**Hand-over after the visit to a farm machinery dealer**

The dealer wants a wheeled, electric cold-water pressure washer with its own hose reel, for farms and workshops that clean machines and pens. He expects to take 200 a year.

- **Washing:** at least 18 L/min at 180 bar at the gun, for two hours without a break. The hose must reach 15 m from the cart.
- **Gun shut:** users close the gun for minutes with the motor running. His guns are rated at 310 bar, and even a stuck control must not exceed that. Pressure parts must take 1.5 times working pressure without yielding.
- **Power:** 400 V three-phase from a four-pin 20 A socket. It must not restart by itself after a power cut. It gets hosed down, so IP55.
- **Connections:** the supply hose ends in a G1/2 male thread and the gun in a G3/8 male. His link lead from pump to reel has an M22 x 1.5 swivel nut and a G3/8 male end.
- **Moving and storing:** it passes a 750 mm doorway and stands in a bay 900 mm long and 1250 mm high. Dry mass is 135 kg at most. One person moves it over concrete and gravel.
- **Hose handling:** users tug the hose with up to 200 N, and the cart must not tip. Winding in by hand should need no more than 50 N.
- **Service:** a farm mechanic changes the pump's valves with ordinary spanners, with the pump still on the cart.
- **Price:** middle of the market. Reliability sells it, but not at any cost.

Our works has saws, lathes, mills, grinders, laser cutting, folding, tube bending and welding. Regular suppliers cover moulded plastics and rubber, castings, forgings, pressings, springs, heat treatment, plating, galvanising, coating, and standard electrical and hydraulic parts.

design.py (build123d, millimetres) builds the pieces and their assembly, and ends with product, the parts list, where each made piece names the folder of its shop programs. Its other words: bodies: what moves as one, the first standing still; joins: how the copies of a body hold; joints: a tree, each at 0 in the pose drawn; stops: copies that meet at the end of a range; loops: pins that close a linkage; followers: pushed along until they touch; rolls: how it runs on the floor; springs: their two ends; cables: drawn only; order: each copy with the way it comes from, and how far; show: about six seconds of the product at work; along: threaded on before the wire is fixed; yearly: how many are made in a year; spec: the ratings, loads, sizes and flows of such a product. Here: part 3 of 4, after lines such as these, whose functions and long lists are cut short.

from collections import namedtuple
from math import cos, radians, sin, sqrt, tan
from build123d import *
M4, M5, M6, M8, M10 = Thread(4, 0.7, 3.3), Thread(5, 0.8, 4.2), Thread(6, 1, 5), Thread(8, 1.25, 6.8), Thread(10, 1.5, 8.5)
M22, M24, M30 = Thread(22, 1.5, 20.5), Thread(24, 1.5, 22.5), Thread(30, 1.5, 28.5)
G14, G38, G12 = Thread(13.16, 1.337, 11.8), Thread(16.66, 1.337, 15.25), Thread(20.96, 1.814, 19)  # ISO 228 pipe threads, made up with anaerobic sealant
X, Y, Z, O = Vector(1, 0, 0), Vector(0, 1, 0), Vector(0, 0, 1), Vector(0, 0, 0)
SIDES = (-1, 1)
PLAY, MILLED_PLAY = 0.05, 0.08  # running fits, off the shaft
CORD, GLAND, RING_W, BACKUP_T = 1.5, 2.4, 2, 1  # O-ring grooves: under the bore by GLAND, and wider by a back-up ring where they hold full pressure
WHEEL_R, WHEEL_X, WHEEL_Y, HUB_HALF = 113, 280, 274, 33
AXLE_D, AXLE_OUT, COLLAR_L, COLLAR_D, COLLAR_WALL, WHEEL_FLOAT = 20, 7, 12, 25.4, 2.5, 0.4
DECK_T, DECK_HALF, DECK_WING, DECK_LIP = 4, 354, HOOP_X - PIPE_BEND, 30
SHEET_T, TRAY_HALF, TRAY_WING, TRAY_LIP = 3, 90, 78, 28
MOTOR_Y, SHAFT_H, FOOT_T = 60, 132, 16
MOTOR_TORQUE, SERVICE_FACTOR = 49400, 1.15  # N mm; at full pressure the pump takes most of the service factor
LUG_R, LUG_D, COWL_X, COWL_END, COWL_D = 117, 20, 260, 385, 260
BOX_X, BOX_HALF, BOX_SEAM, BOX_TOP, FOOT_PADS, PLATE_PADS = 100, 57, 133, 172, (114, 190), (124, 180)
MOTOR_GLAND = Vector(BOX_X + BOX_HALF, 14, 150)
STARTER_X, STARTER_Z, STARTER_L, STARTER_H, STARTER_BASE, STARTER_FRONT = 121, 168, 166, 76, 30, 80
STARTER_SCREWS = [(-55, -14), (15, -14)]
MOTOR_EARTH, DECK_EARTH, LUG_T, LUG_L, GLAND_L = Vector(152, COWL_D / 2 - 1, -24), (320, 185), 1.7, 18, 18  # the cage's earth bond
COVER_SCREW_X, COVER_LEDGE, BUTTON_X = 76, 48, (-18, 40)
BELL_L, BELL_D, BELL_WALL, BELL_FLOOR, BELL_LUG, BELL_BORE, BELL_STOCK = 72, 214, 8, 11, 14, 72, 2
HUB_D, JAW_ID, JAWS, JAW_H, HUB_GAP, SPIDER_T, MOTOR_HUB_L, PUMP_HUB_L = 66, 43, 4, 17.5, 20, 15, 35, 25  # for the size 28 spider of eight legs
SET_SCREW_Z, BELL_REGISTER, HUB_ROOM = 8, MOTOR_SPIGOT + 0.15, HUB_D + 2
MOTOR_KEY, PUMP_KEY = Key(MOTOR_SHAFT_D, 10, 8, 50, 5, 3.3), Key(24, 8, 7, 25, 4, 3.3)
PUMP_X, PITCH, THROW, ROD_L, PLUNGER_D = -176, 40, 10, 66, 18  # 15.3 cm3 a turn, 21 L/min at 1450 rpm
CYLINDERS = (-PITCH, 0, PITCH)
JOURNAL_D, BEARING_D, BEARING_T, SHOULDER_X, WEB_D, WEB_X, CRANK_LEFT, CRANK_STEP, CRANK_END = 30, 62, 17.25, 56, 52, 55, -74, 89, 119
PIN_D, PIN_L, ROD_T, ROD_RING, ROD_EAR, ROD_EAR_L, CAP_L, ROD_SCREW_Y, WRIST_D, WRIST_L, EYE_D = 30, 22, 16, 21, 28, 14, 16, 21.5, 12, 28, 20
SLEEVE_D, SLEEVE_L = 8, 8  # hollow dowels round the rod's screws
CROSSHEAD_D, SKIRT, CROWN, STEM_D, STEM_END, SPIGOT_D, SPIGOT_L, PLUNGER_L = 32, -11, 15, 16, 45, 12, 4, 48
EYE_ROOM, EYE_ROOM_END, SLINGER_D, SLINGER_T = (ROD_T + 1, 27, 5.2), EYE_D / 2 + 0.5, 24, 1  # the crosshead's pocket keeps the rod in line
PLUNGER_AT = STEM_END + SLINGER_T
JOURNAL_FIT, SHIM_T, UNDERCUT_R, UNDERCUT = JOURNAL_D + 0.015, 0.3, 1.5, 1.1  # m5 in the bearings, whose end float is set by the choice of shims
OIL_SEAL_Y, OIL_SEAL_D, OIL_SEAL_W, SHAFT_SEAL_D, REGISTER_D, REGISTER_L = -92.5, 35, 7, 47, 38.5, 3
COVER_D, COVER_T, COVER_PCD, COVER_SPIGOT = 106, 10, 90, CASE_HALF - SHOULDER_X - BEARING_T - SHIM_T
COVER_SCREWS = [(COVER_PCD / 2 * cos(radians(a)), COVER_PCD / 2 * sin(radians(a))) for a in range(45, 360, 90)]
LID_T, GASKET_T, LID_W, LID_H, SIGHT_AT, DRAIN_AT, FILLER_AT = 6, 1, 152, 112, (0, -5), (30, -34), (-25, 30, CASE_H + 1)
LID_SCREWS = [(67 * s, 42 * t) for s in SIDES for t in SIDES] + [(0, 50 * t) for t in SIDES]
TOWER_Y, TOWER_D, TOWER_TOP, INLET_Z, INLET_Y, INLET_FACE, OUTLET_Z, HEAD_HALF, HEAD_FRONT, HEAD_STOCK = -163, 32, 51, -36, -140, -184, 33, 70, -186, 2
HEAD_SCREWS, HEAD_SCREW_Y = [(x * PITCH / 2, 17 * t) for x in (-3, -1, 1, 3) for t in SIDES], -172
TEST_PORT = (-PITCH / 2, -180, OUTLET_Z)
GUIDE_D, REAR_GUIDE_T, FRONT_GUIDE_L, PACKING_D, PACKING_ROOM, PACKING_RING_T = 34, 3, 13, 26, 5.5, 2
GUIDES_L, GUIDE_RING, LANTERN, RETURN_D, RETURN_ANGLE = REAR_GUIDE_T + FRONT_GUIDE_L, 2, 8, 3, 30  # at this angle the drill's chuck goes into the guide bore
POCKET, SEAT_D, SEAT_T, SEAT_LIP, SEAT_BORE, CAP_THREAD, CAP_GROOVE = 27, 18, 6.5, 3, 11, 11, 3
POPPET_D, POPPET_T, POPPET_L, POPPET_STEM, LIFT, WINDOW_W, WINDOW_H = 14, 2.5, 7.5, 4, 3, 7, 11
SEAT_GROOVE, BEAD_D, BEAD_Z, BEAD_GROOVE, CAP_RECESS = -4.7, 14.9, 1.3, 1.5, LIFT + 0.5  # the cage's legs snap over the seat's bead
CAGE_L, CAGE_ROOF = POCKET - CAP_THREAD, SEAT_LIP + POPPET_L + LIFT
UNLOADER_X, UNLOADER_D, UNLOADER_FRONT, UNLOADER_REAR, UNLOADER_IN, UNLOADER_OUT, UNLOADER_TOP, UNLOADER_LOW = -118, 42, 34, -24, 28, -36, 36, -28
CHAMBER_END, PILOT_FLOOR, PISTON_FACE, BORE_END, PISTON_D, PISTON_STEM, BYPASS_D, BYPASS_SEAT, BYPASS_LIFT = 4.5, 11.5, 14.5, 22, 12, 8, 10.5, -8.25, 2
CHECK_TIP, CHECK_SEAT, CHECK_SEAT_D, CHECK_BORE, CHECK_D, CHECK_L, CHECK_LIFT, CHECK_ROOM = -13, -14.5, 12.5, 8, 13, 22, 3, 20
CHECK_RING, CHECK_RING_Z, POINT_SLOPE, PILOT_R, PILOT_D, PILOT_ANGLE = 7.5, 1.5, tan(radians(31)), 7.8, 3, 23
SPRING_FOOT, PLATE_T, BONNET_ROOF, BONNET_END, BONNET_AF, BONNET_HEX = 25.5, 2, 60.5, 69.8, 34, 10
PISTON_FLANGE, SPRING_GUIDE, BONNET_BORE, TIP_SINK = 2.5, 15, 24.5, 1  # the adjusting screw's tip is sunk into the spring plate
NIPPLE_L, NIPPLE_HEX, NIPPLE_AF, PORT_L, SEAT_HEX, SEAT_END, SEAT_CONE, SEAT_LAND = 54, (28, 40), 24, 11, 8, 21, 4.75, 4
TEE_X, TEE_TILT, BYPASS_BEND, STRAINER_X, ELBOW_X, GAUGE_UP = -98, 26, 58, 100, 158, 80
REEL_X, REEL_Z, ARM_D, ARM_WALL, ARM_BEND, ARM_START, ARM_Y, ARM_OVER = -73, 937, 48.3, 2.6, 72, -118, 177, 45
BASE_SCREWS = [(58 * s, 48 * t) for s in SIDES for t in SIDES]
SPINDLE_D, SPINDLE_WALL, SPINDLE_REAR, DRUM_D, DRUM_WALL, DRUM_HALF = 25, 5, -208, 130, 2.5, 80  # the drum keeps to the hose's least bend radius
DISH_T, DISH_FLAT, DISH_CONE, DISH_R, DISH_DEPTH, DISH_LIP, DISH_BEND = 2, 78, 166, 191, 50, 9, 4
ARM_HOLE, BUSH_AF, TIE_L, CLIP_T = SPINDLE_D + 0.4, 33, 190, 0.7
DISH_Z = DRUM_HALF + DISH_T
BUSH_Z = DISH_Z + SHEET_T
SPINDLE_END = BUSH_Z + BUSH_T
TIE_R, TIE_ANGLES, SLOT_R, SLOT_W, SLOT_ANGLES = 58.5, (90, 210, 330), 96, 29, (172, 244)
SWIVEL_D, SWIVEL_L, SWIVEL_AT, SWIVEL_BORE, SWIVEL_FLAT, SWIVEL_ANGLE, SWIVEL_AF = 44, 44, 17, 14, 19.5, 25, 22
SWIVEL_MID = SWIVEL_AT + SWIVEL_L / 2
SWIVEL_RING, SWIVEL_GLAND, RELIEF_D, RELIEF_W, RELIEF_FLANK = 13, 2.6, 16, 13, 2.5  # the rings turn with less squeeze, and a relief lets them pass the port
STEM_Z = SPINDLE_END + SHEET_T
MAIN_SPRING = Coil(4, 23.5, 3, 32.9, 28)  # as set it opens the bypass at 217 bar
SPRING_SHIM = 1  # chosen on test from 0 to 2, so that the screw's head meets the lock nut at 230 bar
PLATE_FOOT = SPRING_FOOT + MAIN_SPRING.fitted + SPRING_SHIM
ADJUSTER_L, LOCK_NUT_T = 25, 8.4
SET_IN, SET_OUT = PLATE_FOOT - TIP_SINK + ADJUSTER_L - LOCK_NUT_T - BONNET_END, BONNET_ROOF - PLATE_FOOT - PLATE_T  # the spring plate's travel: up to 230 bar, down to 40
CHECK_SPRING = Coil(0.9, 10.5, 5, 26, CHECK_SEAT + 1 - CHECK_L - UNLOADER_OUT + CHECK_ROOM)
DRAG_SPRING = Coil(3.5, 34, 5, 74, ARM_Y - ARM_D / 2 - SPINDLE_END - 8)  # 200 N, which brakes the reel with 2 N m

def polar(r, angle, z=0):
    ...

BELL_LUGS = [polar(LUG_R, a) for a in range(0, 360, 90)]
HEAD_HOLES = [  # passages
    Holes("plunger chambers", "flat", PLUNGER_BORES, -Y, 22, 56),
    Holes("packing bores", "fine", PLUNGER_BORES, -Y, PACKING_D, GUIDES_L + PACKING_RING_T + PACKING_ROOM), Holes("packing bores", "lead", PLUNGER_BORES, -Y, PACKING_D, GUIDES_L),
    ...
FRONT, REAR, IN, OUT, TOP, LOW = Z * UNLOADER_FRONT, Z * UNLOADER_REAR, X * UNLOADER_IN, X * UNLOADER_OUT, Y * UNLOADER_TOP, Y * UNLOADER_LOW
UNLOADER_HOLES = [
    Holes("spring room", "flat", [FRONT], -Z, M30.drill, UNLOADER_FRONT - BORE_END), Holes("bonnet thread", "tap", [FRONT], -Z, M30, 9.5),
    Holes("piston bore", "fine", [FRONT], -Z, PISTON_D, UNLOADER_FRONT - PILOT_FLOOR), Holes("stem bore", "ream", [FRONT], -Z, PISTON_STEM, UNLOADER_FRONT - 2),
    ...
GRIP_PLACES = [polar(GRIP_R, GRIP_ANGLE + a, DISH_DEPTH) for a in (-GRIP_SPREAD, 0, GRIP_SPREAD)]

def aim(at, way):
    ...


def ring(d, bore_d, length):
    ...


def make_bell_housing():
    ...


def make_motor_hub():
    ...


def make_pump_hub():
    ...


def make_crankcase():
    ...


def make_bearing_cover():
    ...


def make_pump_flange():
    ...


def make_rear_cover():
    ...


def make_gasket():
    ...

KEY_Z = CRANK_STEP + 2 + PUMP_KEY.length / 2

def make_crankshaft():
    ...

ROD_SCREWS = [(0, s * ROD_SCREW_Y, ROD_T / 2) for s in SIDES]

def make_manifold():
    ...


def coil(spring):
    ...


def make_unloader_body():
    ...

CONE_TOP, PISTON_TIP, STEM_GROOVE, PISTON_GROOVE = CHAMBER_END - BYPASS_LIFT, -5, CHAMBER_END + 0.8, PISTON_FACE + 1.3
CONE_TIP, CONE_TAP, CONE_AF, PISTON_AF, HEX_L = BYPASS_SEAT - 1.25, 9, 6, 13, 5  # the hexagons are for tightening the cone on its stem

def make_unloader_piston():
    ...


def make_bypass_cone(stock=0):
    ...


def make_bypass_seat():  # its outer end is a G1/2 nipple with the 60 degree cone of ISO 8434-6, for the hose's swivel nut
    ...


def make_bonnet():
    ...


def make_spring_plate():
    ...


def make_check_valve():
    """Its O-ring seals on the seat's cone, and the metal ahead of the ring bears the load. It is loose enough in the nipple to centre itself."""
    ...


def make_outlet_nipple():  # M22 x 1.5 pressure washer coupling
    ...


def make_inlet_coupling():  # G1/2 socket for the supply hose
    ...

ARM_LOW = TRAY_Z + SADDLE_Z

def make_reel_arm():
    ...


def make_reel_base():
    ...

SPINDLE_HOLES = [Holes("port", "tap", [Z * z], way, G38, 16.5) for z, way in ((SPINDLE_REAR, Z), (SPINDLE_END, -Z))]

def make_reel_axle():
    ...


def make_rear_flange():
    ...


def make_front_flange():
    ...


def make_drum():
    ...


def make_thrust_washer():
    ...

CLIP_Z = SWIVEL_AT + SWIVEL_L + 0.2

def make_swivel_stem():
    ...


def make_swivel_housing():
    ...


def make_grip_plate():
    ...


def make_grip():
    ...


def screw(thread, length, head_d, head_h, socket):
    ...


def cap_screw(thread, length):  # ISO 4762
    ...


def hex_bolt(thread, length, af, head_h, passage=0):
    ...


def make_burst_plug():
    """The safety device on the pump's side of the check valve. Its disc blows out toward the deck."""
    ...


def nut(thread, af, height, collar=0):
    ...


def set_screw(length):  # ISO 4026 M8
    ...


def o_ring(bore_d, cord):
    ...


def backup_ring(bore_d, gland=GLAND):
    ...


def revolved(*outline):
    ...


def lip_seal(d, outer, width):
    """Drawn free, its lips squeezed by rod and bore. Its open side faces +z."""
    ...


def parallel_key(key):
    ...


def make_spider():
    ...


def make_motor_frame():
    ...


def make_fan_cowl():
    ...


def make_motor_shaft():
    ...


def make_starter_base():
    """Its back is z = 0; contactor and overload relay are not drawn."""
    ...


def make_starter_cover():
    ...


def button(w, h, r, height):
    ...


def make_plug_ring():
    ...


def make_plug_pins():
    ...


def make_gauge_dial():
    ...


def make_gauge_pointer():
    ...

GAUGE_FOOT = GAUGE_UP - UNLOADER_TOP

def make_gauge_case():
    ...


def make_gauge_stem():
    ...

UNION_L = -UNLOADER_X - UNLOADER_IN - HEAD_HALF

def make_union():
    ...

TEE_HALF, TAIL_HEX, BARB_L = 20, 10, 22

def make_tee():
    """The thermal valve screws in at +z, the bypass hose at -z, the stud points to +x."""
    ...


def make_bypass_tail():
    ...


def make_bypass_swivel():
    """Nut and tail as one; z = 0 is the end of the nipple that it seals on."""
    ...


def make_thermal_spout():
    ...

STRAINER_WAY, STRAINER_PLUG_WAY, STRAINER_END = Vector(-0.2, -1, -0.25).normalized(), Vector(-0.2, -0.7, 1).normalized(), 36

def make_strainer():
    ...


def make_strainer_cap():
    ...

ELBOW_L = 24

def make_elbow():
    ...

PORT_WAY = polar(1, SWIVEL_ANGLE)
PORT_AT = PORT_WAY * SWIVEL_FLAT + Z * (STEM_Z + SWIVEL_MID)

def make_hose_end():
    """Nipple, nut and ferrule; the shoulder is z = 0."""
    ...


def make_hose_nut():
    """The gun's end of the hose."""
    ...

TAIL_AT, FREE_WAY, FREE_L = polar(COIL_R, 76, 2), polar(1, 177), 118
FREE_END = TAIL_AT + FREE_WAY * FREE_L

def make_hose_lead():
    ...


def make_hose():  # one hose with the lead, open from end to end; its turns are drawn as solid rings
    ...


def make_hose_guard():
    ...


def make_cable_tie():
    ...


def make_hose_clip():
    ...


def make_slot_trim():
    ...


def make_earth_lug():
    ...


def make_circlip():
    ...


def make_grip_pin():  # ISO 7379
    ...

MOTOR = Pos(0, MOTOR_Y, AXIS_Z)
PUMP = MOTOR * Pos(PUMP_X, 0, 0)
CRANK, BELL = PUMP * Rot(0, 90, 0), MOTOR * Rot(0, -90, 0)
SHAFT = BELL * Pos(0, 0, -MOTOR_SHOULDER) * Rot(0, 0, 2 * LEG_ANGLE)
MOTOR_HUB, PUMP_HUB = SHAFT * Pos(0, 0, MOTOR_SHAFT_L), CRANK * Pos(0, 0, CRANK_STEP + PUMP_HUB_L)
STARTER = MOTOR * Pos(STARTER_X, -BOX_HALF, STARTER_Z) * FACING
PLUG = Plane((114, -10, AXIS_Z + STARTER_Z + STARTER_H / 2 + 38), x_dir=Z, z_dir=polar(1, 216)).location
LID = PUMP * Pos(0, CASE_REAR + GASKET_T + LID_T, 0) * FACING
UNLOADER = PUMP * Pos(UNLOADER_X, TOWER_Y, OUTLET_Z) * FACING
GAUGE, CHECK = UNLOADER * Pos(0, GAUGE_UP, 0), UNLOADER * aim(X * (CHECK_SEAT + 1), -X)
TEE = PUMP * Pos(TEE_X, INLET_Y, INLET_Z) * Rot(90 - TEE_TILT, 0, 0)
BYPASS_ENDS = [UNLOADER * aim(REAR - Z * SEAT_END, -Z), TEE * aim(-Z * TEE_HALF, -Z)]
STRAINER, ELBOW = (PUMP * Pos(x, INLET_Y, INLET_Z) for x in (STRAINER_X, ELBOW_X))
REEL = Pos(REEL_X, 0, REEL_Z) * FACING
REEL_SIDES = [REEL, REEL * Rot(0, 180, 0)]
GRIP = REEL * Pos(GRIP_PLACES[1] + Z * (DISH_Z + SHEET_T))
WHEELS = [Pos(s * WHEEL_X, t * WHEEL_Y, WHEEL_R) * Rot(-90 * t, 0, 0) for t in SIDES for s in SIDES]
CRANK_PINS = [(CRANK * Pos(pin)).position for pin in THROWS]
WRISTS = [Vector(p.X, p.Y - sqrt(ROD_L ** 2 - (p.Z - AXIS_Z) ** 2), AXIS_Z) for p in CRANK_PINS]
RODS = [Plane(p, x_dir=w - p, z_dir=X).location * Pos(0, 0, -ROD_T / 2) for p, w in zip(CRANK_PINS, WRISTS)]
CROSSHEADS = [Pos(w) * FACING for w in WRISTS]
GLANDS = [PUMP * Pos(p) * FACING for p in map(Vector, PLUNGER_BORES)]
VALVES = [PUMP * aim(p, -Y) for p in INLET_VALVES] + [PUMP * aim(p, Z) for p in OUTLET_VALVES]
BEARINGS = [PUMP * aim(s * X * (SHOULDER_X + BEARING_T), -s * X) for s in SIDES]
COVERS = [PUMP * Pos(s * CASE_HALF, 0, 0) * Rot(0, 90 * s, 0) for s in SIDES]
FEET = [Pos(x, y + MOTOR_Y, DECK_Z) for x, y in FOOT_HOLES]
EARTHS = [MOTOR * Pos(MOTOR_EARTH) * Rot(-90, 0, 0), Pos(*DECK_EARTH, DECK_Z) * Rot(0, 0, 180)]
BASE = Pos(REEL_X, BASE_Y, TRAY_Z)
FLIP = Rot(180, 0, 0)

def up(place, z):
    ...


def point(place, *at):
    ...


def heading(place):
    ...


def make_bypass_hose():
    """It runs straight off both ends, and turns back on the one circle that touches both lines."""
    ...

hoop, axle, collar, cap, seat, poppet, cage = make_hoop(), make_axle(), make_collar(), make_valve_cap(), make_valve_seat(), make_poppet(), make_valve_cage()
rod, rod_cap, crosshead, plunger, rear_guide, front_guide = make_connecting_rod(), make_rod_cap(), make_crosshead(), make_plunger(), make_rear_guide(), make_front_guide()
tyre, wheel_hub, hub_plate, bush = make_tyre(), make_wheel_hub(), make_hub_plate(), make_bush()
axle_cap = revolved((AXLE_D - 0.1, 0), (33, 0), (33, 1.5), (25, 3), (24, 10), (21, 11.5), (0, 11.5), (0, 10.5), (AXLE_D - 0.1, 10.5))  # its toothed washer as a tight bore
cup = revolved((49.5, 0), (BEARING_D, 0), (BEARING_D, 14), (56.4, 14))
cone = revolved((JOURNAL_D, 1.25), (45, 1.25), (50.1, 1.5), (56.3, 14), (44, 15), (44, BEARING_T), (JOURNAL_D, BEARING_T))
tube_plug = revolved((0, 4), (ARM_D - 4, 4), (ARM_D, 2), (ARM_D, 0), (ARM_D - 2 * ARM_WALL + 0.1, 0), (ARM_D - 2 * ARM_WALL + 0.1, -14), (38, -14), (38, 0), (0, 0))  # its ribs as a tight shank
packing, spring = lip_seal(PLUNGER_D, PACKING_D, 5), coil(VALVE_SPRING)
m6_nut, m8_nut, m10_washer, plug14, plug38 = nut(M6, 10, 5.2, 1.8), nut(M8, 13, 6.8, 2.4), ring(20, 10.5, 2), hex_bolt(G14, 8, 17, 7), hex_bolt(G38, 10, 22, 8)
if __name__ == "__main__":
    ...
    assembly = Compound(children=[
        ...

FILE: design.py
        *[up(w, HUB_HALF + WHEEL_FLOAT) * axle_cap for w in WHEELS],  # Axle cap
        MOTOR * make_motor_frame(),  # Motor-1
        MOTOR * Pos(COWL_X, 0, 0) * Rot(0, 90, 0) * make_fan_cowl(),  # Fan cowl-1
        *[MOTOR * aim((COWL_X + 12, s * COWL_D / 2, 0), s * Y) * screw(M5, 10, 9.5, 2.75, 3) for s in SIDES],  # Cowl screw
        SHAFT * make_motor_shaft(),  # Motor shaft-1
        *[up(f, FOOT_T + 2) * hex_bolt(M10, 35, 16, 6.4) for f in FEET],  # Foot bolt
        *[up(f, FOOT_T) * m10_washer for f in FEET],  # Foot washer
        *[up(f, -DECK_T) * FLIP * nut(M10, 16, 8.4, 3) for f in FEET],  # Foot nut
        *[p * make_earth_lug() for p in EARTHS],  # Earth lug
        *[up(p, LUG_T) * hex_bolt(M6, 16, 10, 4) for p in EARTHS],  # Earth screw
        up(EARTHS[1], -DECK_T) * FLIP * m6_nut,  # Earth nut-1

        STARTER * make_starter_base(),  # Starter-1
        *[STARTER * Pos(*p, 4) * cap_screw(M5, 12) for p in STARTER_SCREWS],  # Starter screw
        STARTER * make_starter_cover(),  # Starter cover-1
        *[STARTER * Pos(s * COVER_SCREW_X, 0, COVER_LEDGE) * cap_screw(M4, 30) for s in SIDES],  # Starter cover screw
        STARTER * Pos(BUTTON_X[0], -6, STARTER_FRONT - 3) * button(22.2, 22.2, 3, 7),  # Stop button-1
        STARTER * Pos(BUTTON_X[1], -6, STARTER_FRONT - 3) * button(22.2, 22.2, 3, 5),  # Start button-1
        STARTER * Pos(BUTTON_X[1], 18, STARTER_FRONT - 6) * button(12, 11, 2, 7),  # Trip window-1
        PLUG * revolved((0, -88), (24, -88), (28, -68), (54, -52), (60, -14), (60, 8), (56, 8), (54, 34), (50, 34), (50, 4), (0, 4)),  # Plug-1
        PLUG * make_plug_ring(),  # Plug ring-1
        PLUG * make_plug_pins(),  # Plug pins-1

        BELL * make_bell_housing(),  # Bell housing-1
        *[BELL * Pos(p + Z * BELL_LUG) * cap_screw(M8, 35) for p in BELL_LUGS],  # Bell screw
        *[BELL * Pos(*p, BELL_L - BELL_FLOOR) * FLIP * cap_screw(M8, 50) for p in COVER_SCREWS],  # Flange screw
        MOTOR_HUB * make_motor_hub(),  # Motor hub-1
        up(MOTOR_HUB, -3 - MOTOR_KEY.length / 2) * parallel_key(MOTOR_KEY),  # Motor key-1
        MOTOR_HUB * aim((MOTOR_KEY.shaft / 2 + 3 + 10, 0, SET_SCREW_Z - MOTOR_HUB_L), X) * set_screw(10),  # Set screw-1

        up(MOTOR_HUB, HUB_GAP / 2) * make_spider(),  # Spider-1
        PUMP_HUB * make_pump_hub(),  # Pump hub-1
        up(CRANK, KEY_Z) * parallel_key(PUMP_KEY),  # Pump key-1
        PUMP_HUB * aim((PUMP_KEY.shaft / 2 + 3 + 10, 0, SET_SCREW_Z - PUMP_HUB_L), X) * set_screw(10),  # Set screw-2
        PUMP * make_crankcase(),  # Crankcase-1
        CRANK * make_crankshaft(),  # Crankshaft-1
        *[b * cup for b in BEARINGS],  # Bearing cup
        *[b * cone for b in BEARINGS],  # Bearing cone
        *[up(b, -SHIM_T) * ring(BEARING_D - 0.2, 50, SHIM_T) for b in BEARINGS],  # Bearing shim
        COVERS[0] * make_bearing_cover(),  # Bearing cover-1
        *[COVERS[0] * Pos(*p, COVER_T) * cap_screw(M8, 20) for p in COVER_SCREWS],  # Cover screw
        COVERS[1] * make_pump_flange(),  # Pump flange-1
        *[up(c, -1.3) * o_ring(58, 2) for c in COVERS],  # Cover O-ring
        up(COVERS[1], OIL_SEAL_W) * FLIP * lip_seal(JOURNAL_D, SHAFT_SEAL_D, OIL_SEAL_W),  # Shaft seal-1
        up(LID, LID_T) * make_gasket(),  # Gasket-1
        LID * make_rear_cover(),  # Rear cover-1
        *[LID * Pos(*p, 0) * FLIP * cap_screw(M6, 16) for p in LID_SCREWS],  # Rear cover screw
        LID * Pos(*SIGHT_AT, 0) * FLIP * hex_bolt(G12, 8, 24, 7),  # Sight glass-1
        PUMP * Pos(FILLER_AT) * hex_bolt(G38, 10, 20, 10),  # Oil filler-1
        *[r * rod for r in RODS],  # Connecting rod
        *[r * rod_cap for r in RODS],  # Rod cap
        *[r * aim((-SLEEVE_L / 2, *p[1:]), X) * ring(SLEEVE_D + 0.015, 6.4, SLEEVE_L) for r in RODS for p in ROD_SCREWS],  # Rod dowel
        *[r * aim((-CAP_L, *p[1:]), -X) * cap_screw(M6, 30) for r in RODS for p in ROD_SCREWS],  # Rod screw
        *[c * crosshead for c in CROSSHEADS],  # Crosshead
        *[aim(w - X * WRIST_L / 2, X) * ring(WRIST_D, 0, WRIST_L) for w in WRISTS],  # Wrist pin
        *[PUMP * aim((x, OIL_SEAL_Y - OIL_SEAL_W, 0), Y) * lip_seal(STEM_D, OIL_SEAL_D, OIL_SEAL_W) for x in CYLINDERS],  # Oil seal
        *[up(c, STEM_END) * ring(SLINGER_D, SPIGOT_D + 0.1, SLINGER_T) for c in CROSSHEADS],  # Slinger
        *[up(c, PLUNGER_AT) * plunger for c in CROSSHEADS],  # Plunger
        *[up(c, PLUNGER_AT + PLUNGER_L) * ring(14, 8.2, 1) for c in CROSSHEADS],  # Copper washer
        *[up(c, PLUNGER_AT + PLUNGER_L + 1) * hex_bolt(M8, 60, 13, 5.3) for c in CROSSHEADS],  # Plunger screw
        PUMP * make_manifold(),  # Manifold-1
        *[PUMP * aim((x, HEAD_SCREW_Y, z), -Y) * cap_screw(M8, 70) for x, z in HEAD_SCREWS],  # Manifold screw
        *[g * rear_guide for g in GLANDS],  # Rear guide
        *[up(g, REAR_GUIDE_T) * front_guide for g in GLANDS],  # Front guide
        *[up(g, REAR_GUIDE_T + GUIDE_RING + RING_W / 2) * o_ring(31.3, CORD) for g in GLANDS],  # Guide O-ring
        *[up(g, z) * packing for z in (REAR_GUIDE_T, GUIDES_L + PACKING_RING_T) for g in GLANDS],  # Plunger seal
        *[up(g, GUIDES_L) * ring(PACKING_D - PLAY, PLUNGER_D + PLAY, PACKING_RING_T) for g in GLANDS],  # Packing back-up ring
        *[up(v, -POCKET) * seat for v in VALVES],  # Valve seat
        *[up(v, SEAT_GROOVE + BACKUP_T + RING_W / 2 - POCKET) * o_ring(15.3, CORD) for v in VALVES],  # Seat O-ring
        *[up(v, SEAT_GROOVE - POCKET) * backup_ring(SEAT_D) for v in VALVES],  # Seat back-up ring
        *[up(v, SEAT_LIP - POCKET) * poppet for v in VALVES],  # Poppet
        *[up(v, SEAT_LIP + POPPET_T - POCKET) * spring for v in VALVES],  # Valve spring
        *[up(v, -POCKET) * cage for v in VALVES],  # Valve cage
        *[v * cap for v in VALVES],  # Valve cap
        *[up(v, -CAP_GROOVE / 2) * o_ring(21.5, 2) for v in VALVES],  # Cap O-ring
        *[p * plug14 for p in (LID * Pos(*DRAIN_AT, 0) * FLIP, STRAINER * aim(STRAINER_PLUG_WAY * 26, STRAINER_PLUG_WAY))],  # Small plug
        PUMP * aim(TEST_PORT, -Y) * plug14,  # Test port plug-1
        PUMP * aim((HEAD_HALF, TOWER_Y, OUTLET_Z), X) * plug38,  # Outlet plug-1
        UNLOADER * aim(IN, X) * make_union(),  # Union-1
        UNLOADER * make_unloader_body(),  # Unloader body-1
        UNLOADER * aim(LOW, -Y) * make_burst_plug(),  # Burst plug-1
        UNLOADER * make_unloader_piston(),  # Unloader piston-1
        up(UNLOADER, STEM_GROOVE + BACKUP_T + RING_W / 2) * o_ring(5.3, CORD),  # Stem O-ring-1
        up(UNLOADER, STEM_GROOVE) * backup_ring(PISTON_STEM),  # Stem back-up ring-1
        up(UNLOADER, PISTON_GROOVE + RING_W / 2) * o_ring(9.3, CORD),  # Piston O-ring-1
        up(UNLOADER, PISTON_GROOVE + RING_W) * backup_ring(PISTON_D),  # Piston back-up ring-1
        UNLOADER * make_bypass_cone(),  # Bypass cone-1
        UNLOADER * aim(REAR, -Z) * make_bypass_seat(),  # Bypass seat-1
        up(UNLOADER, SPRING_FOOT) * coil(MAIN_SPRING),  # Main spring-1
        up(UNLOADER, PLATE_FOOT - SPRING_SHIM) * ring(22, 16, SPRING_SHIM),  # Spring shim-1
        up(UNLOADER, PLATE_FOOT) * make_spring_plate(),  # Spring plate-1
        up(UNLOADER, UNLOADER_FRONT) * make_bonnet(),  # Bonnet-1
        up(UNLOADER, BONNET_END) * nut(M10, 16, LOCK_NUT_T),  # Lock nut-1
        up(UNLOADER, PLATE_FOOT - TIP_SINK + ADJUSTER_L) * hex_bolt(M10, ADJUSTER_L, 16, 6.4),  # Adjusting screw-1
        CHECK * make_check_valve(),  # Check valve-1
        up(CHECK, CHECK_RING_Z + CORD / 2) * o_ring(CHECK_RING, CORD),  # Check O-ring-1
        up(CHECK, CHECK_L) * coil(CHECK_SPRING),  # Check spring-1
        UNLOADER * aim(OUT, -X) * make_outlet_nipple(),  # Outlet nipple-1
        GAUGE * make_gauge_case(),  # Gauge case-1
        GAUGE * make_gauge_stem(),  # Gauge stem-1
        up(GAUGE, 10) * make_gauge_dial(),  # Gauge dial-1
        up(GAUGE, 10) * Rot(0, 0, 225) * make_gauge_pointer(),  # Gauge pointer-1
        up(GAUGE, 15) * ring(59, 0, 2),  # Gauge glass-1
        TEE * make_tee(),  # Tee-1
        up(TEE, TEE_HALF) * hex_bolt(G38, PORT_L, 21, 18),  # Thermal valve-1
        up(TEE, TEE_HALF + 18) * make_thermal_spout(),  # Thermal spout-1
        make_bypass_hose(),  # Bypass hose-1
        BYPASS_ENDS[0] * make_bypass_swivel(),  # Bypass swivel-1
        BYPASS_ENDS[1] * make_bypass_tail(),  # Bypass tail-1
        *[up(end, TAIL_HEX + 2) * ring(22, 19.8, 18) for end in BYPASS_ENDS],  # Hose ferrule
        STRAINER * make_strainer(),  # Strainer-1
        STRAINER * aim(STRAINER_WAY * 30, STRAINER_WAY) * make_strainer_cap(),  # Strainer cap-1
        ELBOW * make_elbow(),  # Elbow-1
        ELBOW * aim(-Y * ELBOW_L, -Y) * make_inlet_coupling(),  # Inlet coupling-1
        BASE * make_reel_base(),  # Reel base-1
        *[BASE * Pos(*p, SHEET_T) * hex_bolt(M8, 16, 13, 5.3) for p in BASE_SCREWS],  # Base bolt
        *[BASE * Pos(*p, -SHEET_T) * FLIP * m8_nut for p in BASE_SCREWS],  # Base nut
        Pos(REEL_X, 0, 0) * make_reel_arm(),  # Reel arm-1
        *[p * tube_plug for p in (aim((REEL_X, ARM_START, ARM_LOW), -Y), Pos(REEL_X, ARM_Y, REEL_Z + ARM_OVER))],  # Tube plug
        REEL * make_reel_axle(),  # Reel axle-1
        *[up(REEL, z) * ring(44, 26, 4) for z in (ARM_D / 2 - ARM_Y, -SPINDLE_END - 4)],  # Drag washer
        up(REEL, ARM_D / 2 - ARM_Y + 4) * coil(DRAG_SPRING),  # Drag spring-1
        up(REEL, -DRUM_HALF) * make_drum(),  # Drum-1
        up(REEL_SIDES[0], DISH_Z) * make_front_flange(),  # Front flange-1
        up(REEL_SIDES[1], DISH_Z) * make_rear_flange(),  # Rear flange-1
        *[up(r, DISH_Z) * hub_plate for r in REEL_SIDES],  # Hub plate
        *[up(r, BUSH_Z) * bush for r in REEL_SIDES],  # Bush
        *[REEL * Pos(polar(TIE_R, a, TIE_L / 2)) * revolved((0, 0), (M6.d, 0), (M6.d, -TIE_L), (0, -TIE_L)) for a in TIE_ANGLES],  # Tie rod
        *[r * Pos(polar(TIE_R, a, BUSH_Z + CLIP_T * (r is REEL and a == TIE_ANGLES[1]))) * m6_nut for r in REEL_SIDES for a in TIE_ANGLES],  # Tie nut
        up(REEL, SPINDLE_END) * make_thrust_washer(),  # Thrust washer-1
        up(REEL, STEM_Z) * make_swivel_stem(),  # Swivel stem-1
        *[up(REEL, STEM_Z + SWIVEL_MID + s * SWIVEL_RING) * o_ring(11.3, CORD) for s in SIDES],  # Swivel O-ring

        *[REEL * aim(Z * (STEM_Z + SWIVEL_MID + s * (SWIVEL_RING + RING_W / 2)), s * Z) * backup_ring(SWIVEL_BORE, SWIVEL_GLAND) for s in SIDES],  # Swivel back-up ring
        up(REEL, STEM_Z + SWIVEL_AT) * Rot(0, 0, SWIVEL_ANGLE) * make_swivel_housing(),  # Swivel housing-1
        up(REEL, STEM_Z + CLIP_Z) * make_circlip(),  # Circlip-1
        REEL * aim(PORT_AT, PORT_WAY) * make_hose_end(),  # Hose end-1
        REEL * aim(FREE_END, FREE_WAY) * make_hose_nut(),  # Hose nut-1
        REEL * make_hose(),  # Hose-1
        REEL * make_hose_lead(),  # Hose lead-1
        REEL * make_hose_guard(),  # Hose guard-1
        REEL * make_cable_tie(),  # Cable tie-1
        REEL * make_hose_clip(),  # Hose clip-1
        up(REEL, DISH_Z) * make_slot_trim(),  # Slot trim-1
        up(REEL, DISH_Z + DISH_DEPTH) * make_grip_plate(),  # Grip plate-1
        *[REEL * Pos(p + Z * (DISH_Z + SHEET_T)) * screw(M5, 12, 9.5, 2.75, 3) for p in GRIP_PLACES[::2]],  # Grip plate screw
        *[REEL * Pos(p + Z * DRUM_HALF) * FLIP * nut(M5, 8, 4.7, 1.5) for p in GRIP_PLACES[::2]],  # Grip plate nut
        GRIP * make_grip_pin(),  # Grip pin-1

        REEL * Pos(GRIP_PLACES[1] + Z * DRUM_HALF) * FLIP * nut(M8, 13, 6.8),  # Grip nut-1
        up(GRIP, 0.3) * make_grip(),  # Grip-1
    ])


def thread(size, z0, z1, male=True, at=O, way=Z):
    return {"male": male, "d": size.d, "pitch": size.pitch, "from": Vector(at) + way * z0, "to": Vector(at) + way * z1}


def tapped(table):
    return [thread(h.size, 0, h.depth, False, at, h.way) for h in table if h.kind == "tap" for at in h.places]


def made(material, finish, *threads, **more):
    return {"material": material, "finish": finish, **({"threads": threads} if threads else {}), **more}


def unit(name, material, finish, *threads, **more):
    return {"bought": name, **made(material, finish, *threads, **more)}


def copies(name, *numbers):
    return [f"{name}-{k}" for k in (range(1, numbers[0] + 1) if len(numbers) == 1 else numbers)]


def one(*names):
    return [n if n[0] == "@" or n[-1].isdigit() else n + "-1" for n in names]


def put(names, way=None, travel=0, **more):
    return {"put": one(names) if isinstance(names, str) else one(*names), **({"from": way, "travel": travel} if way else {}), **more}


def group(name, *steps):
    return {"group": name, "steps": steps}


def joint(name, kind, on, place, limits=None, axis=None, **more):
    return {"name": name, "type": kind, "on": on, "moves": name, "at": point(place), "axis": axis or heading(place), **({"range": limits} if limits else {}), **more}


STEEL, BRASS, FORGED_BRASS, CAST_ALU, ALU = "mild steel S235", "brass C360", "brass CW617N", "aluminium A356", "aluminium 6061-T6"
STAINLESS, HARD_STAINLESS = "stainless steel 303", "stainless steel 420"
FORGED_BRONZE = "bronze CW307G"  # nickel aluminium bronze, for the edges of the manifold's cross drillings
GALVANISED, BLACK, PUMP_GREY = "zinc steel", "black paint", "dark grey paint"
WHEEL = "pneumatic wheel 2.80/2.50-4, plastic hub, ball bearings, bore 20, 75 kg"
DRIVE = "three-phase pump motor, frame 132, 7.5 kW, 1450 rpm, 400 V, IP55, service factor 1.15, with pump end shield (spigot 200, 4 x M8 on 234) and shaft 38 x 80 set back 38"
CONTROL, BUTTONS = "direct-on-line starter 400 V 7.5 kW with overload relay, IP65", "starter cover with start and stop push buttons"
MAINS, DIAL = "four-pin industrial mains plug 500 V 20 A, IP66", "pressure gauge 63, 0 to 400 bar, G1/4 below"
RELIEF, SIEVE, TAPER = "thermal relief valve G3/8, 63 C", "Y strainer G1/2", "tapered roller bearing, cup and cone, 30 x 62 x 17.25"
STAINLESS_SCREWS = ("Plunger screw", "Manifold screw", "Adjusting screw", "Lock nut", "Tie rod", "Tie nut")  # class A4-80 on the pump; the adjusting screw and its nut are greased against galling
STUD = thread(G12, -PORT_L, -3)
PIECES = {
    **{n: made(STEEL, GALVANISED) for n in ("Hoop", "Cross tube", "Deck", "Tray", "End plate", "Axle", "Collar")},
    **{n: made(STEEL, BLACK) for n in ("Reel arm", "Reel base", "Drum", "Hub plate", "Grip plate")},
    **{n: made("steel DC01", BLACK) for n in ("Front flange", "Rear flange")},
    **{n: made("stainless spring steel 301", "stainless steel") for n in ("Valve spring", "Check spring", "Drag spring")},
    **{n: made(BRASS, "brass") for n in ("Rear guide", "Front guide", "Spring plate", "Check valve")},
    **{n: made(STAINLESS, "stainless steel") for n in ("Valve seat", "Poppet")},
    **{n: made("steel C45", "blackened steel") for n in ("Motor hub", "Pump hub")},
    **{n: made(ALU, PUMP_GREY) for n in ("Bearing cover", "Pump flange")},
    **{n: made(CAST_ALU, "aluminium") for n in ("Connecting rod", "Rod cap")},  # cast plate: its silicon lets it run on the hard pins without shells
    "Crosshead": made(HARD_STAINLESS, "ground steel"),
    "Bell housing": made(CAST_ALU, "aluminium"), "Crankcase": made(CAST_ALU, PUMP_GREY), "Rear cover": made("aluminium 5052-H32", PUMP_GREY),
    "Gasket": made("rubber NBR", "black rubber"), "Crankshaft": made("alloy steel 42CrMo4", "ground steel"), "Main spring": made("spring steel", "steel"),
    "Manifold": made(FORGED_BRONZE, "nickel", *tapped(HEAD_HOLES)), "Valve cap": made(BRASS, "nickel", thread(M24, -CAP_THREAD, -3)), "Valve cage": made("acetal (POM)", "white plastic"),
    "Unloader body": made(FORGED_BRASS, "brass", *tapped(UNLOADER_HOLES)), "Unloader piston": made(STAINLESS, "stainless steel", thread(M6, PISTON_TIP, CONE_TOP - 1.5)),
    "Bypass cone": made(HARD_STAINLESS, "stainless steel", thread(M6, CONE_TOP - CONE_TAP, CONE_TOP, False)), "Bypass seat": made(HARD_STAINLESS, "stainless steel", STUD, thread(G12, SEAT_HEX + 3, SEAT_END)),
    "Bonnet": made(BRASS, "brass", thread(M30, -8, -3), thread(M10, BONNET_ROOF - UNLOADER_FRONT, BONNET_END - UNLOADER_FRONT, False)), "Outlet nipple": made(BRASS, "brass", STUD), "Inlet coupling": made(BRASS, "brass", STUD),
    "Reel axle": made("stainless steel 304", "stainless steel", *tapped(SPINDLE_HOLES)), "Bush": made("acetal (POM)", "black plastic"), "Grip": made("ASA", "black plastic"),
    "Thrust washer": made("stainless steel 304", "stainless steel"), "Swivel stem": made(STAINLESS, "stainless steel", thread(G38, -14, -3)), "Swivel housing": made(BRASS, "brass"),
    "Tyre": unit(WHEEL, "rubber", "black rubber", grams=650), "Wheel hub": unit(WHEEL, "PP", "#d41a12 plastic"), "Wheel bearing": unit(WHEEL, "bearing steel", "chrome", grams=150),
    "Tyre valve": unit(WHEEL, "rubber", "black rubber"), "Axle cap": unit("top-hat push cap for a 20 mm axle", "spring steel", "chrome"),
    "Motor": unit(DRIVE, "aluminium", "aluminium", *[thread(M8, 0, 26, False, (0, p.X, p.Y), X) for p in BELL_LUGS], *[thread(M5, COWL_D / 2 - 14, COWL_D / 2 - 1.7, False, X * (COWL_X + 12), s * Y) for s in SIDES],
                  *[thread(M5, 0, 12, False, (STARTER_X + x, -BOX_HALF, STARTER_Z + z), Y) for x, z in STARTER_SCREWS], thread(M6, 0, 17, False, MOTOR_EARTH, -Y), grams=52000), "Fan cowl": unit(DRIVE, "mild steel", "zinc steel"), "Motor shaft": unit(DRIVE, "steel C45", "steel"),
    "Starter": unit(CONTROL, "PC V0", "#303236 plastic", *[thread(M4, STARTER_BASE - 14, STARTER_BASE, False, X * s * COVER_SCREW_X) for s in SIDES], grams=600), "Starter cover": unit(BUTTONS, "PC V0", "#e6e3d8 plastic", grams=150), "Stop button": unit(BUTTONS, "PC V0", "#e8352b plastic"),
    "Start button": unit(BUTTONS, "PC V0", "#10b08c plastic"), "Trip window": unit(BUTTONS, "PC V0", "#d88a10 plastic"),
    "Plug": unit(MAINS, "PC V0", "clear"), "Plug ring": unit(MAINS, "PC V0", "#ff5a14 plastic"), "Plug pins": unit(MAINS, "brass", "brass"),
    "Spider": unit("jaw coupling spider, size 28, eight legs, 95 N m", "TPU", "#e08020 plastic"), "Motor key": unit("round-ended drive key 10 x 8 x 50", "steel C45", "steel"),
    "Pump key": unit("round-ended drive key 8 x 7 x 25", "steel C45", "steel"),
    "Bearing cup": unit(TAPER, "bearing steel 100Cr6", "ground steel"), "Bearing cone": unit(TAPER, "bearing steel 100Cr6", "ground steel"),
    "Shaft seal": unit("crankshaft lip seal 30 x 47 x 7, nbr", "rubber NBR", "black rubber"), "Oil seal": unit("rod oil seal 16 x 35 x 7, nbr", "rubber NBR", "black rubber"),
    "Plunger seal": unit("plunger packing 18 x 26 x 5, fabric-reinforced nbr u-cup, 350 bar", "rubber NBR", "black rubber"),
    "Wrist pin": unit("hardened dowel pin 12 m6 x 28, steel", "bearing steel 100Cr6", "ground steel"), "Bearing shim": unit("shim ring 50 x 62 x 0.3", "spring steel", "steel"),
    "Plunger": unit("solid alumina pump plunger 18 x 48, polished", "alumina", "ceramic", grams=36), "Slinger": unit("flat washer 12 x 24 x 1, brass", "brass", "brass"),
    "Rod dowel": unit("hollow dowel 8 m6 x 6.4 x 8", "steel C45", "ground steel"), "Spring shim": unit("shim ring DIN 988 16 x 22 x 1", "spring steel", "steel"),
    "Packing back-up ring": unit("anti-extrusion ring 18 x 26 x 2, PTFE", "PTFE", "white plastic"),
    **{f"{n} back-up ring": unit(f"scarf-cut back-up ring {size} x 1, PTFE", "PTFE", "white plastic", flexible=True)
       for n, size in (("Seat", "15.6 x 18"), ("Stem", "5.6 x 8"), ("Piston", "9.6 x 12"), ("Swivel", "11.4 x 14"))},
    "Burst plug": unit("safety screw G1/4 with burst disc, 280 bar within 5 %", "brass", "brass", thread(G14, -8, 0)),
    "Drag washer": unit("flat washer 26 x 44 x 4", "stainless steel 304", "stainless steel"), "Earth lug": unit("bare ring terminal 6 mm2, M6", "copper, tinned", "tin"),
    "Copper washer": unit("flat sealing ring DIN 7603 8 x 14 x 1, copper, for M8", "copper", "copper"),
    "Sight glass": unit("oil sight glass G1/2", "PC", "clear", thread(G12, -8, 0)), "Oil filler": unit("vented oil filler plug G3/8", "PA6", "black plastic", thread(G38, -10, 0)),
    "Small plug": unit("hexagon screw plug G1/4", "brass", "brass", thread(G14, -8, 0)), "Test port plug": unit("hexagon screw plug G1/4, nickel plated", "brass", "nickel", thread(G14, -8, 0)),
    "Outlet plug": unit("hexagon screw plug G3/8", "brass", "nickel", thread(G38, -10, 0)),
    "Union": unit("hexagon nipple G3/8, 400 bar", "stainless steel 316", "stainless steel", thread(G38, -PORT_L, 0), thread(G38, UNION_L, UNION_L + PORT_L)),
    "Gauge case": unit(DIAL, "stainless steel 304", "chrome", grams=120), "Gauge stem": unit(DIAL, "brass", "brass", thread(G14, GAUGE_FOOT, GAUGE_FOOT + PORT_L, way=-Y)),
    "Gauge dial": unit(DIAL, "aluminium", "white paint"), "Gauge pointer": unit(DIAL, "aluminium", BLACK), "Gauge glass": unit(DIAL, "PC", "clear"),
    "Tee": unit("branch tee G1/2 male, 2 x G3/8 female", "brass", "brass", thread(G12, -TEE_X - HEAD_HALF, PORT_L - TEE_X - HEAD_HALF, way=X),
                *[thread(G38, TEE_HALF - PORT_L - 1, TEE_HALF, False, way=s * Z) for s in SIDES]),
    "Thermal valve": unit(RELIEF, "brass", "brass", thread(G38, -PORT_L, 0)), "Thermal spout": unit(RELIEF, "PA6", "#e01828 plastic"),
    "Bypass hose": unit("water hose with wire helix 13 x 20, 20 bar, least bend radius 40", "rubber EPDM", "#8c8e90 rubber", flexible=True), "Hose ferrule": unit("crimp ferrule for 20 mm hose", "stainless steel 304", "stainless steel"),
    "Bypass tail": unit("crimp hose tail 13 mm, G3/8 male", "brass", "nickel", thread(G38, -PORT_L, 0)), "Bypass swivel": unit("crimp hose tail 13 mm with G1/2 swivel nut", "brass", "nickel", thread(G12, -9, 1, False)),
    "Strainer": unit(SIEVE, "PA6-GF30", "#46423f plastic", thread(G12, STRAINER_X - HEAD_HALF, STRAINER_X - HEAD_HALF + PORT_L, way=-X), thread(G12, STRAINER_END - PORT_L - 1, STRAINER_END, False, way=X),
                     thread(G14, 17, 26, False, way=STRAINER_PLUG_WAY)), "Strainer cap": unit(SIEVE, "PA6-GF30", "#22b014 plastic"),
    "Elbow": unit("street elbow G1/2", "brass", "nickel", thread(G12, 0, PORT_L, at=X * (STRAINER_X + STRAINER_END - ELBOW_X), way=-X), thread(G12, ELBOW_L - PORT_L - 1, ELBOW_L, False, way=-Y)),
    "Tube plug": unit("ribbed tube plug for 48.3 round tube", "LDPE", "black plastic"), "Circlip": unit("shaft circlip DIN 471 14 x 1", "stainless spring steel 301", "steel", flexible=True),
    **{n: unit("compact pressure hose DN10, two wire braids, weatherproof CR cover, 20 m, 350 bar, least bend radius 65", "rubber CR", "#b4b4b0 rubber", flexible=True, grams=g) for n, g in (("Hose", 7700), ("Hose lead", 300))},
    "Hose end": unit("crimped hose end DN10 with G1/4 nipple, 400 bar", "stainless steel 316", "chrome", thread(G14, -7.5, 0)),
    "Hose nut": unit("crimped hose end DN10 with G3/8 swivel nut, 400 bar", "stainless steel 316", "chrome"),
    "Hose guard": unit("spiral hose guard 18 mm", "HDPE", "#6c707c plastic", flexible=True), "Hose clip": unit("P-clip 23 mm", "stainless steel 304", BLACK, flexible=True),
    "Cable tie": unit("cable tie 3.6 x 140", "PA66", "black plastic", flexible=True),
    "Slot trim": unit("rubber edge trim", "rubber EPDM", "black rubber", flexible=True), "Grip pin": unit("shoulder screw 10 x 50, M8, ISO 7379", "stainless steel 304", "steel", thread(M8, -13, 0)),
    **{n: {"bought": size, **({} if "ring" in n else {"finish": "stainless steel" if n in STAINLESS_SCREWS else GALVANISED})} for n, size in {
        "Cowl screw": "ISO7380 M5x10", "Foot bolt": "ISO4017 M10x35", "Foot washer": "ISO7089 M10", "Foot nut": "ISO7040 M10", "Earth screw": "ISO4017 M6x16", "Earth nut": "ISO7040 M6",
        "Starter screw": "ISO4762 M5x12", "Starter cover screw": "ISO4762 M4x30",
        "Bell screw": "ISO4762 M8x35", "Flange screw": "ISO4762 M8x50", "Set screw": "ISO4026 M8x10", "Cover screw": "ISO4762 M8x20", "Rear cover screw": "ISO4762 M6x16", "Rod screw": "ISO4762 M6x30",
        "Plunger screw": "ISO4017 M8x60", "Manifold screw": "ISO4762 M8x70", "Lock nut": "ISO4032 M10", "Adjusting screw": "ISO4017 M10x25", "Base bolt": "ISO4017 M8x16",
        "Base nut": "ISO7040 M8", "Tie rod": "ROD M6x190", "Tie nut": "ISO7040 M6", "Grip plate screw": "ISO7380 M5x12", "Grip plate nut": "ISO7040 M5", "Grip nut": "ISO4032 M8",
        "Cover O-ring": "ORING 58x2", "Cap O-ring": "ORING 21.5x2", "Seat O-ring": "ORING 15.3x1.5", "Stem O-ring": "ORING 5.3x1.5", "Piston O-ring": "ORING 9.3x1.5", "Swivel O-ring": "ORING 11.3x1.5",
        "Guide O-ring": "ORING 31.3x1.5", "Check O-ring": "ORING 7.5x1.5"}.items()}}
for piece_name, entry in PIECES.items():
    if "bought" not in entry:
        entry["folder"] = piece_name.lower().replace(" ", "_")

THREE, FOUR, SIX, PER_MM = range(1, 4), range(1, 5), range(1, 7), 360 / M10.pitch
COIL_LOOPS = [("frame", at, way) for k in range(3) for at, way in (
    ((244 - 5 * k, 102 + 2 * k, 431 + 15 * k), (-0.2, 1, -0.4)), ((130, 158 + 4 * k, 402 + 15 * k), -X), ((24 - 9 * k, 141 + k, 403 + 13 * k), (-1, -0.9, 0.25)),
    ((11 - 14 * k, 80, 439 + 6 * k), (0.4, -1, 0.75)), ((88, 59 - 16 * k, 471 + 8 * k), (1, 0.1, -0.1)), ((204, 47 - 8 * k, 466 + 14 * k), (1, 0.4, -0.35)))]
PLUG_LOOP = [("frame", (58, 33, 491), (1, 0.25, 0.15)), ("frame", (136, 114, 478), (1, 0.65, 0)), ("frame", (202, 105, 503), (0.65, -1, 0.7))]  # the last turn sweeps round behind the plug
LINK_ENDS = point(STARTER, STARTER_L / 2 + GLAND_L, -18, 15), point(MOTOR, *MOTOR_GLAND + X * GLAND_L)
LINK_BEND = (LINK_ENDS[1].Y - LINK_ENDS[0].Y) / 2  # one half circle from starter to motor


def valve_steps(numbers, way):
    """Each valve goes in as a cartridge, and each cap with its O-ring on."""
    return [step for k in numbers for step in (
        group(f"valve {k}", put(f"Valve seat-{k}"), put(f"Seat back-up ring-{k}", in_place="opened"), put(f"Seat O-ring-{k}", -way, 8), *[put(f"{n}-{k}", way, 20) for n in ("Poppet", "Valve spring", "Valve cage")]),
        group(f"cap {k}", put(f"Valve cap-{k}"), put(f"Cap O-ring-{k}", -way, 15)), put(f"@valve {k}", way, 45), put(f"@cap {k}", way, 20))]


product = {
    "name": "Pressure cleaner in a roll cage", "yearly": 200, "pieces": PIECES,
    "bodies": {
        "frame": [],
        "crank": one("Motor shaft", "Motor key", "Motor hub", "Spider", "Pump hub", "Pump key", "Crankshaft", *copies("Set screw", 2), *copies("Bearing cone", 2)),
        **{f"rod {k}": [f"Connecting rod-{k}", f"Rod cap-{k}", *copies("Rod screw", 2 * k - 1, 2 * k), *copies("Rod dowel", 2 * k - 1, 2 * k)] for k in THREE},
        **{f"plunger {k}": [f"{n}-{k}" for n in ("Crosshead", "Wrist pin", "Slinger", "Plunger", "Copper washer", "Plunger screw")] for k in THREE},
        **{f"valve {k}": [f"Poppet-{k}"] for k in SIX},
        **{f"wheel {k}": [f"{n}-{k}" for n in ("Tyre", "Wheel hub", "Tyre valve")] for k in FOUR},
        "bypass": one("Unloader piston", "Bypass cone", "Stem O-ring", "Piston O-ring", "Stem back-up ring", "Piston back-up ring"), "check": one("Check valve", "Check O-ring"),
        "pointer": one("Gauge pointer"), "start": one("Start button"), "stop": one("Stop button"),
        "setting": one("Adjusting screw"), "lock nut": one("Lock nut"), "spring plate": one("Spring plate", "Spring shim"), "grip": one("Grip"),
        "reel": one("Drum", "Front flange", "Rear flange", "Swivel housing", "Hose", "Hose lead", "Hose end", "Hose nut", "Hose guard", "Cable tie", "Hose clip", "Slot trim", "Grip plate", "Grip pin", "Grip nut", *copies("Tie rod", 3), *copies("Tie nut", 6),
                    *[c for n in ("Hub plate", "Bush", "Grip plate screw", "Grip plate nut") for c in copies(n, 2)])},
    "joins": [  # screws and nuts without a nylon insert are set with thread locker; the stainless reel axle is welded with 309L filler
        *[[part, hoop, "weld"] for part in one("Cross tube", "Deck", "Tray", "End plate", "Axle", "Axle-2") for hoop in copies("Hoop", 2)],
        *[[f"{n}-{k}", f"Axle-{2 - k % 2}", how] for k in FOUR for n, how in (("Collar", "weld"), ("Axle cap", "press"))],
        *[[f"Wrist pin-{k}", f"Crosshead-{k}", "press"] for k in THREE], *[[f"Oil seal-{k}", "Crankcase-1", "press"] for k in THREE],
        *[[f"Plunger seal-{k + 3}", "Manifold-1", "press"] for k in THREE],
        *[[f"Rod dowel-{k}", f"Rod cap-{(k + 1) // 2}", "press"] for k in SIX], *[[f"Valve cage-{k}", f"Valve seat-{k}", "snap"] for k in SIX],
        *[[f"{a}-{k}", b.format(k), how] for k in (1, 2) for a, b, how in (
            ("Bearing cone", "Crankshaft-1", "press"), ("Bush", "Hub plate-{}", "press"), ("Tube plug", "Reel arm-1", "press"), ("Hose ferrule", "Bypass hose-1", "crimp"))],
        *[[*one(a, b), how] for a, b, how in (
            ("Shaft seal", "Pump flange", "press"), ("Reel arm", "Reel base", "weld"), ("Reel axle", "Reel arm", "weld"), ("Bypass hose", "Bypass swivel", "crimp"), ("Bypass hose", "Bypass tail", "crimp"),
            ("Hose", "Drum", "linked"), ("Hose end", "Hose lead", "crimp"), ("Hose nut", "Hose", "crimp"), ("Hose clip", "Hose guard", "clamp"), ("Cable tie", "Hose guard", "tie"),
            ("Hose guard", "Hose lead", "tie"),  # a plastic spiral that grips by its own spring
            ("Plug ring", "Starter", "rests"))]],  # stowed loose on the starter and its coiled cord until it is plugged in

    "joints": [
        joint("crank", "hinge", "frame", CRANK),
        *[joint(f"rod {k}", "hinge", "crank", Pos(p), axis=X) for k, p in zip(THREE, CRANK_PINS)],
        *[joint(f"plunger {k}", "slide", "frame", c) for k, c in zip(THREE, CROSSHEADS)],
        *[joint(f"valve {k}", "slide", "frame", up(v, -POCKET), [0, LIFT], holds_by="load") for k, v in zip(SIX, VALVES)],
        *[joint(f"wheel {k}", "hinge", "frame", w, axis=Y) for k, w in zip(FOUR, WHEELS)],
        joint("bypass", "slide", "frame", UNLOADER, [0, BYPASS_LIFT], holds_by="load"), joint("check", "slide", "frame", CHECK, [0, CHECK_LIFT], holds_by="load"),
        joint("pointer", "hinge", "frame", GAUGE, [0, 270], Y, holds_by="load"),
        *[joint(name, "slide", "frame", STARTER * Pos(x, -6, STARTER_FRONT), [0, 3], Y, holds_by="hand") for name, x in zip(("stop", "start"), BUTTON_X)],  # their return springs are inside the starter
        joint("setting", "screw", "frame", UNLOADER, [-SET_IN * PER_MM, SET_OUT * PER_MM], pitch=M10.pitch, after={"lock nut": SET_IN * PER_MM}, holds_by=one("Lock nut", "Bonnet")),  # turned further out, it leaves the spring plate and comes off
        joint("lock nut", "screw", "setting", UNLOADER, [0, SET_IN * PER_MM], pitch=M10.pitch, holds_by=one("Lock nut", "Bonnet")), joint("spring plate", "slide", "frame", UNLOADER, [-SET_IN, SET_OUT]),
        joint("reel", "hinge", "frame", REEL, holds_by=["Drag washer-2", "Bush-2"]), joint("grip", "hinge", "reel", GRIP)],
    "followers": [{"joint": "spring plate", "between": one("Spring plate", "Adjusting screw"), "toward": 1}],
    "loops": [{"between": [f"rod {k}", f"plunger {k}"], "at": w, "axis": X} for k, w in zip(THREE, WRISTS)],
    "stops": [*[{"joint": f"valve {k}", "at": at, "between": [f"Poppet-{k}", f"{n}-{k}"]} for k in SIX for at, n in ((0, "Valve seat"), (LIFT, "Valve cage"))],
              {"joint": "bypass", "at": 0, "between": one("Bypass cone", "Bypass seat")}, {"joint": "bypass", "at": BYPASS_LIFT, "between": one("Bypass cone", "Unloader body")},
              {"joint": "spring plate", "at": SET_OUT, "between": one("Spring plate", "Bonnet")}, {"joint": "check", "at": 0, "between": one("Check valve", "Unloader body")}, {"joint": "check", "at": CHECK_LIFT, "between": one("Check valve", "Outlet nipple")}],

    "springs": [  # the drag spring stands still between its two washers
        *[{"copy": f"Valve spring-{k}", "from": [f"valve {k}", point(v, 0, 0, SEAT_LIP + POPPET_T - POCKET)], "to": ["frame", point(v, 0, 0, CAGE_ROOF - POCKET)]} for k, v in zip(SIX, VALVES)],
        {"copy": "Main spring-1", "from": ["bypass", point(UNLOADER, 0, 0, SPRING_FOOT)], "to": ["spring plate", point(UNLOADER, 0, 0, SPRING_FOOT + MAIN_SPRING.fitted)]},
        {"copy": "Check spring-1", "from": ["check", point(CHECK, 0, 0, CHECK_L)], "to": ["frame", point(CHECK, 0, 0, CHECK_L + CHECK_SPRING.fitted)]}],
    "rolls": {"along": X, "wheels": [[f"wheel {k}", f"Tyre-{k}"] for k in FOUR]},
    "cables": [  # three phases and earth, 2.5 mm2, from plug to starter and from starter to motor; then the earth bond from motor to cage. No bend is under 3 diameters. The socket's 20 A breaker is the fuse
        {"d": 13, "finish": "#ff6a10 rubber", "through": [("frame", point(STARTER, STARTER_L / 2 + GLAND_L, 18, 15), X), ("frame", (273, 35, 458), (0, 1, -0.3)), *COIL_LOOPS[:-2], *PLUG_LOOP, ("frame", point(PLUG, 0, 0, -88), heading(PLUG))]},
        {"d": 13, "finish": "#ff6a10 rubber", "through": [("frame", LINK_ENDS[0], X), ("frame", LINK_ENDS[0] + (X + Y) * LINK_BEND, Y), ("frame", LINK_ENDS[0] + Y * 2 * LINK_BEND, -X), ("frame", LINK_ENDS[1], -X)]},
        {"d": 4.5, "finish": "#6ab023 rubber", "through": [("frame", point(EARTHS[0], LUG_L, 0, 2.75), X), ("frame", (255, 196, 212), (1, 0, -1)), ("frame", point(EARTHS[1], LUG_L, 0, 2.75), X)]}],
    "spec": {
        "volts": 400, "watts": 7500, "ip": 55, "mates": [["Inlet coupling-1", "G1/2"], ["Outlet nipple-1", "M22x1.5"], ["Reel axle-1", "G3/8"]],
        "loads": [{"joint": "crank", "newton_metres": 54}, *[{"in": copy, "bar": 207} for copy in one("Manifold", "Unloader body", "Reel axle", "Swivel housing")]],
        "work": [{"drive": "crank", "by": "motor", "out": "plunger 2", "travel": 2 * THROW, "newtons": 5270, "rated": round(MOTOR_TORQUE * SERVICE_FACTOR)}],
        "flows": [{"of": "water", "bar": 207, "in": point(ELBOW, 0, -ELBOW_L - 20, 0), "out": point(UNLOADER, UNLOADER_OUT - NIPPLE_L + 4, 0, 0), "bore": 8,
                   "open": {**{f"valve {k}": LIFT for k in SIX}, "check": CHECK_LIFT}, "shut": {**{f"valve {k}": 0 for k in SIX}, "check": 0}}]},  # inlet and outlet valves open in turn, and ahead of them there is only mains pressure
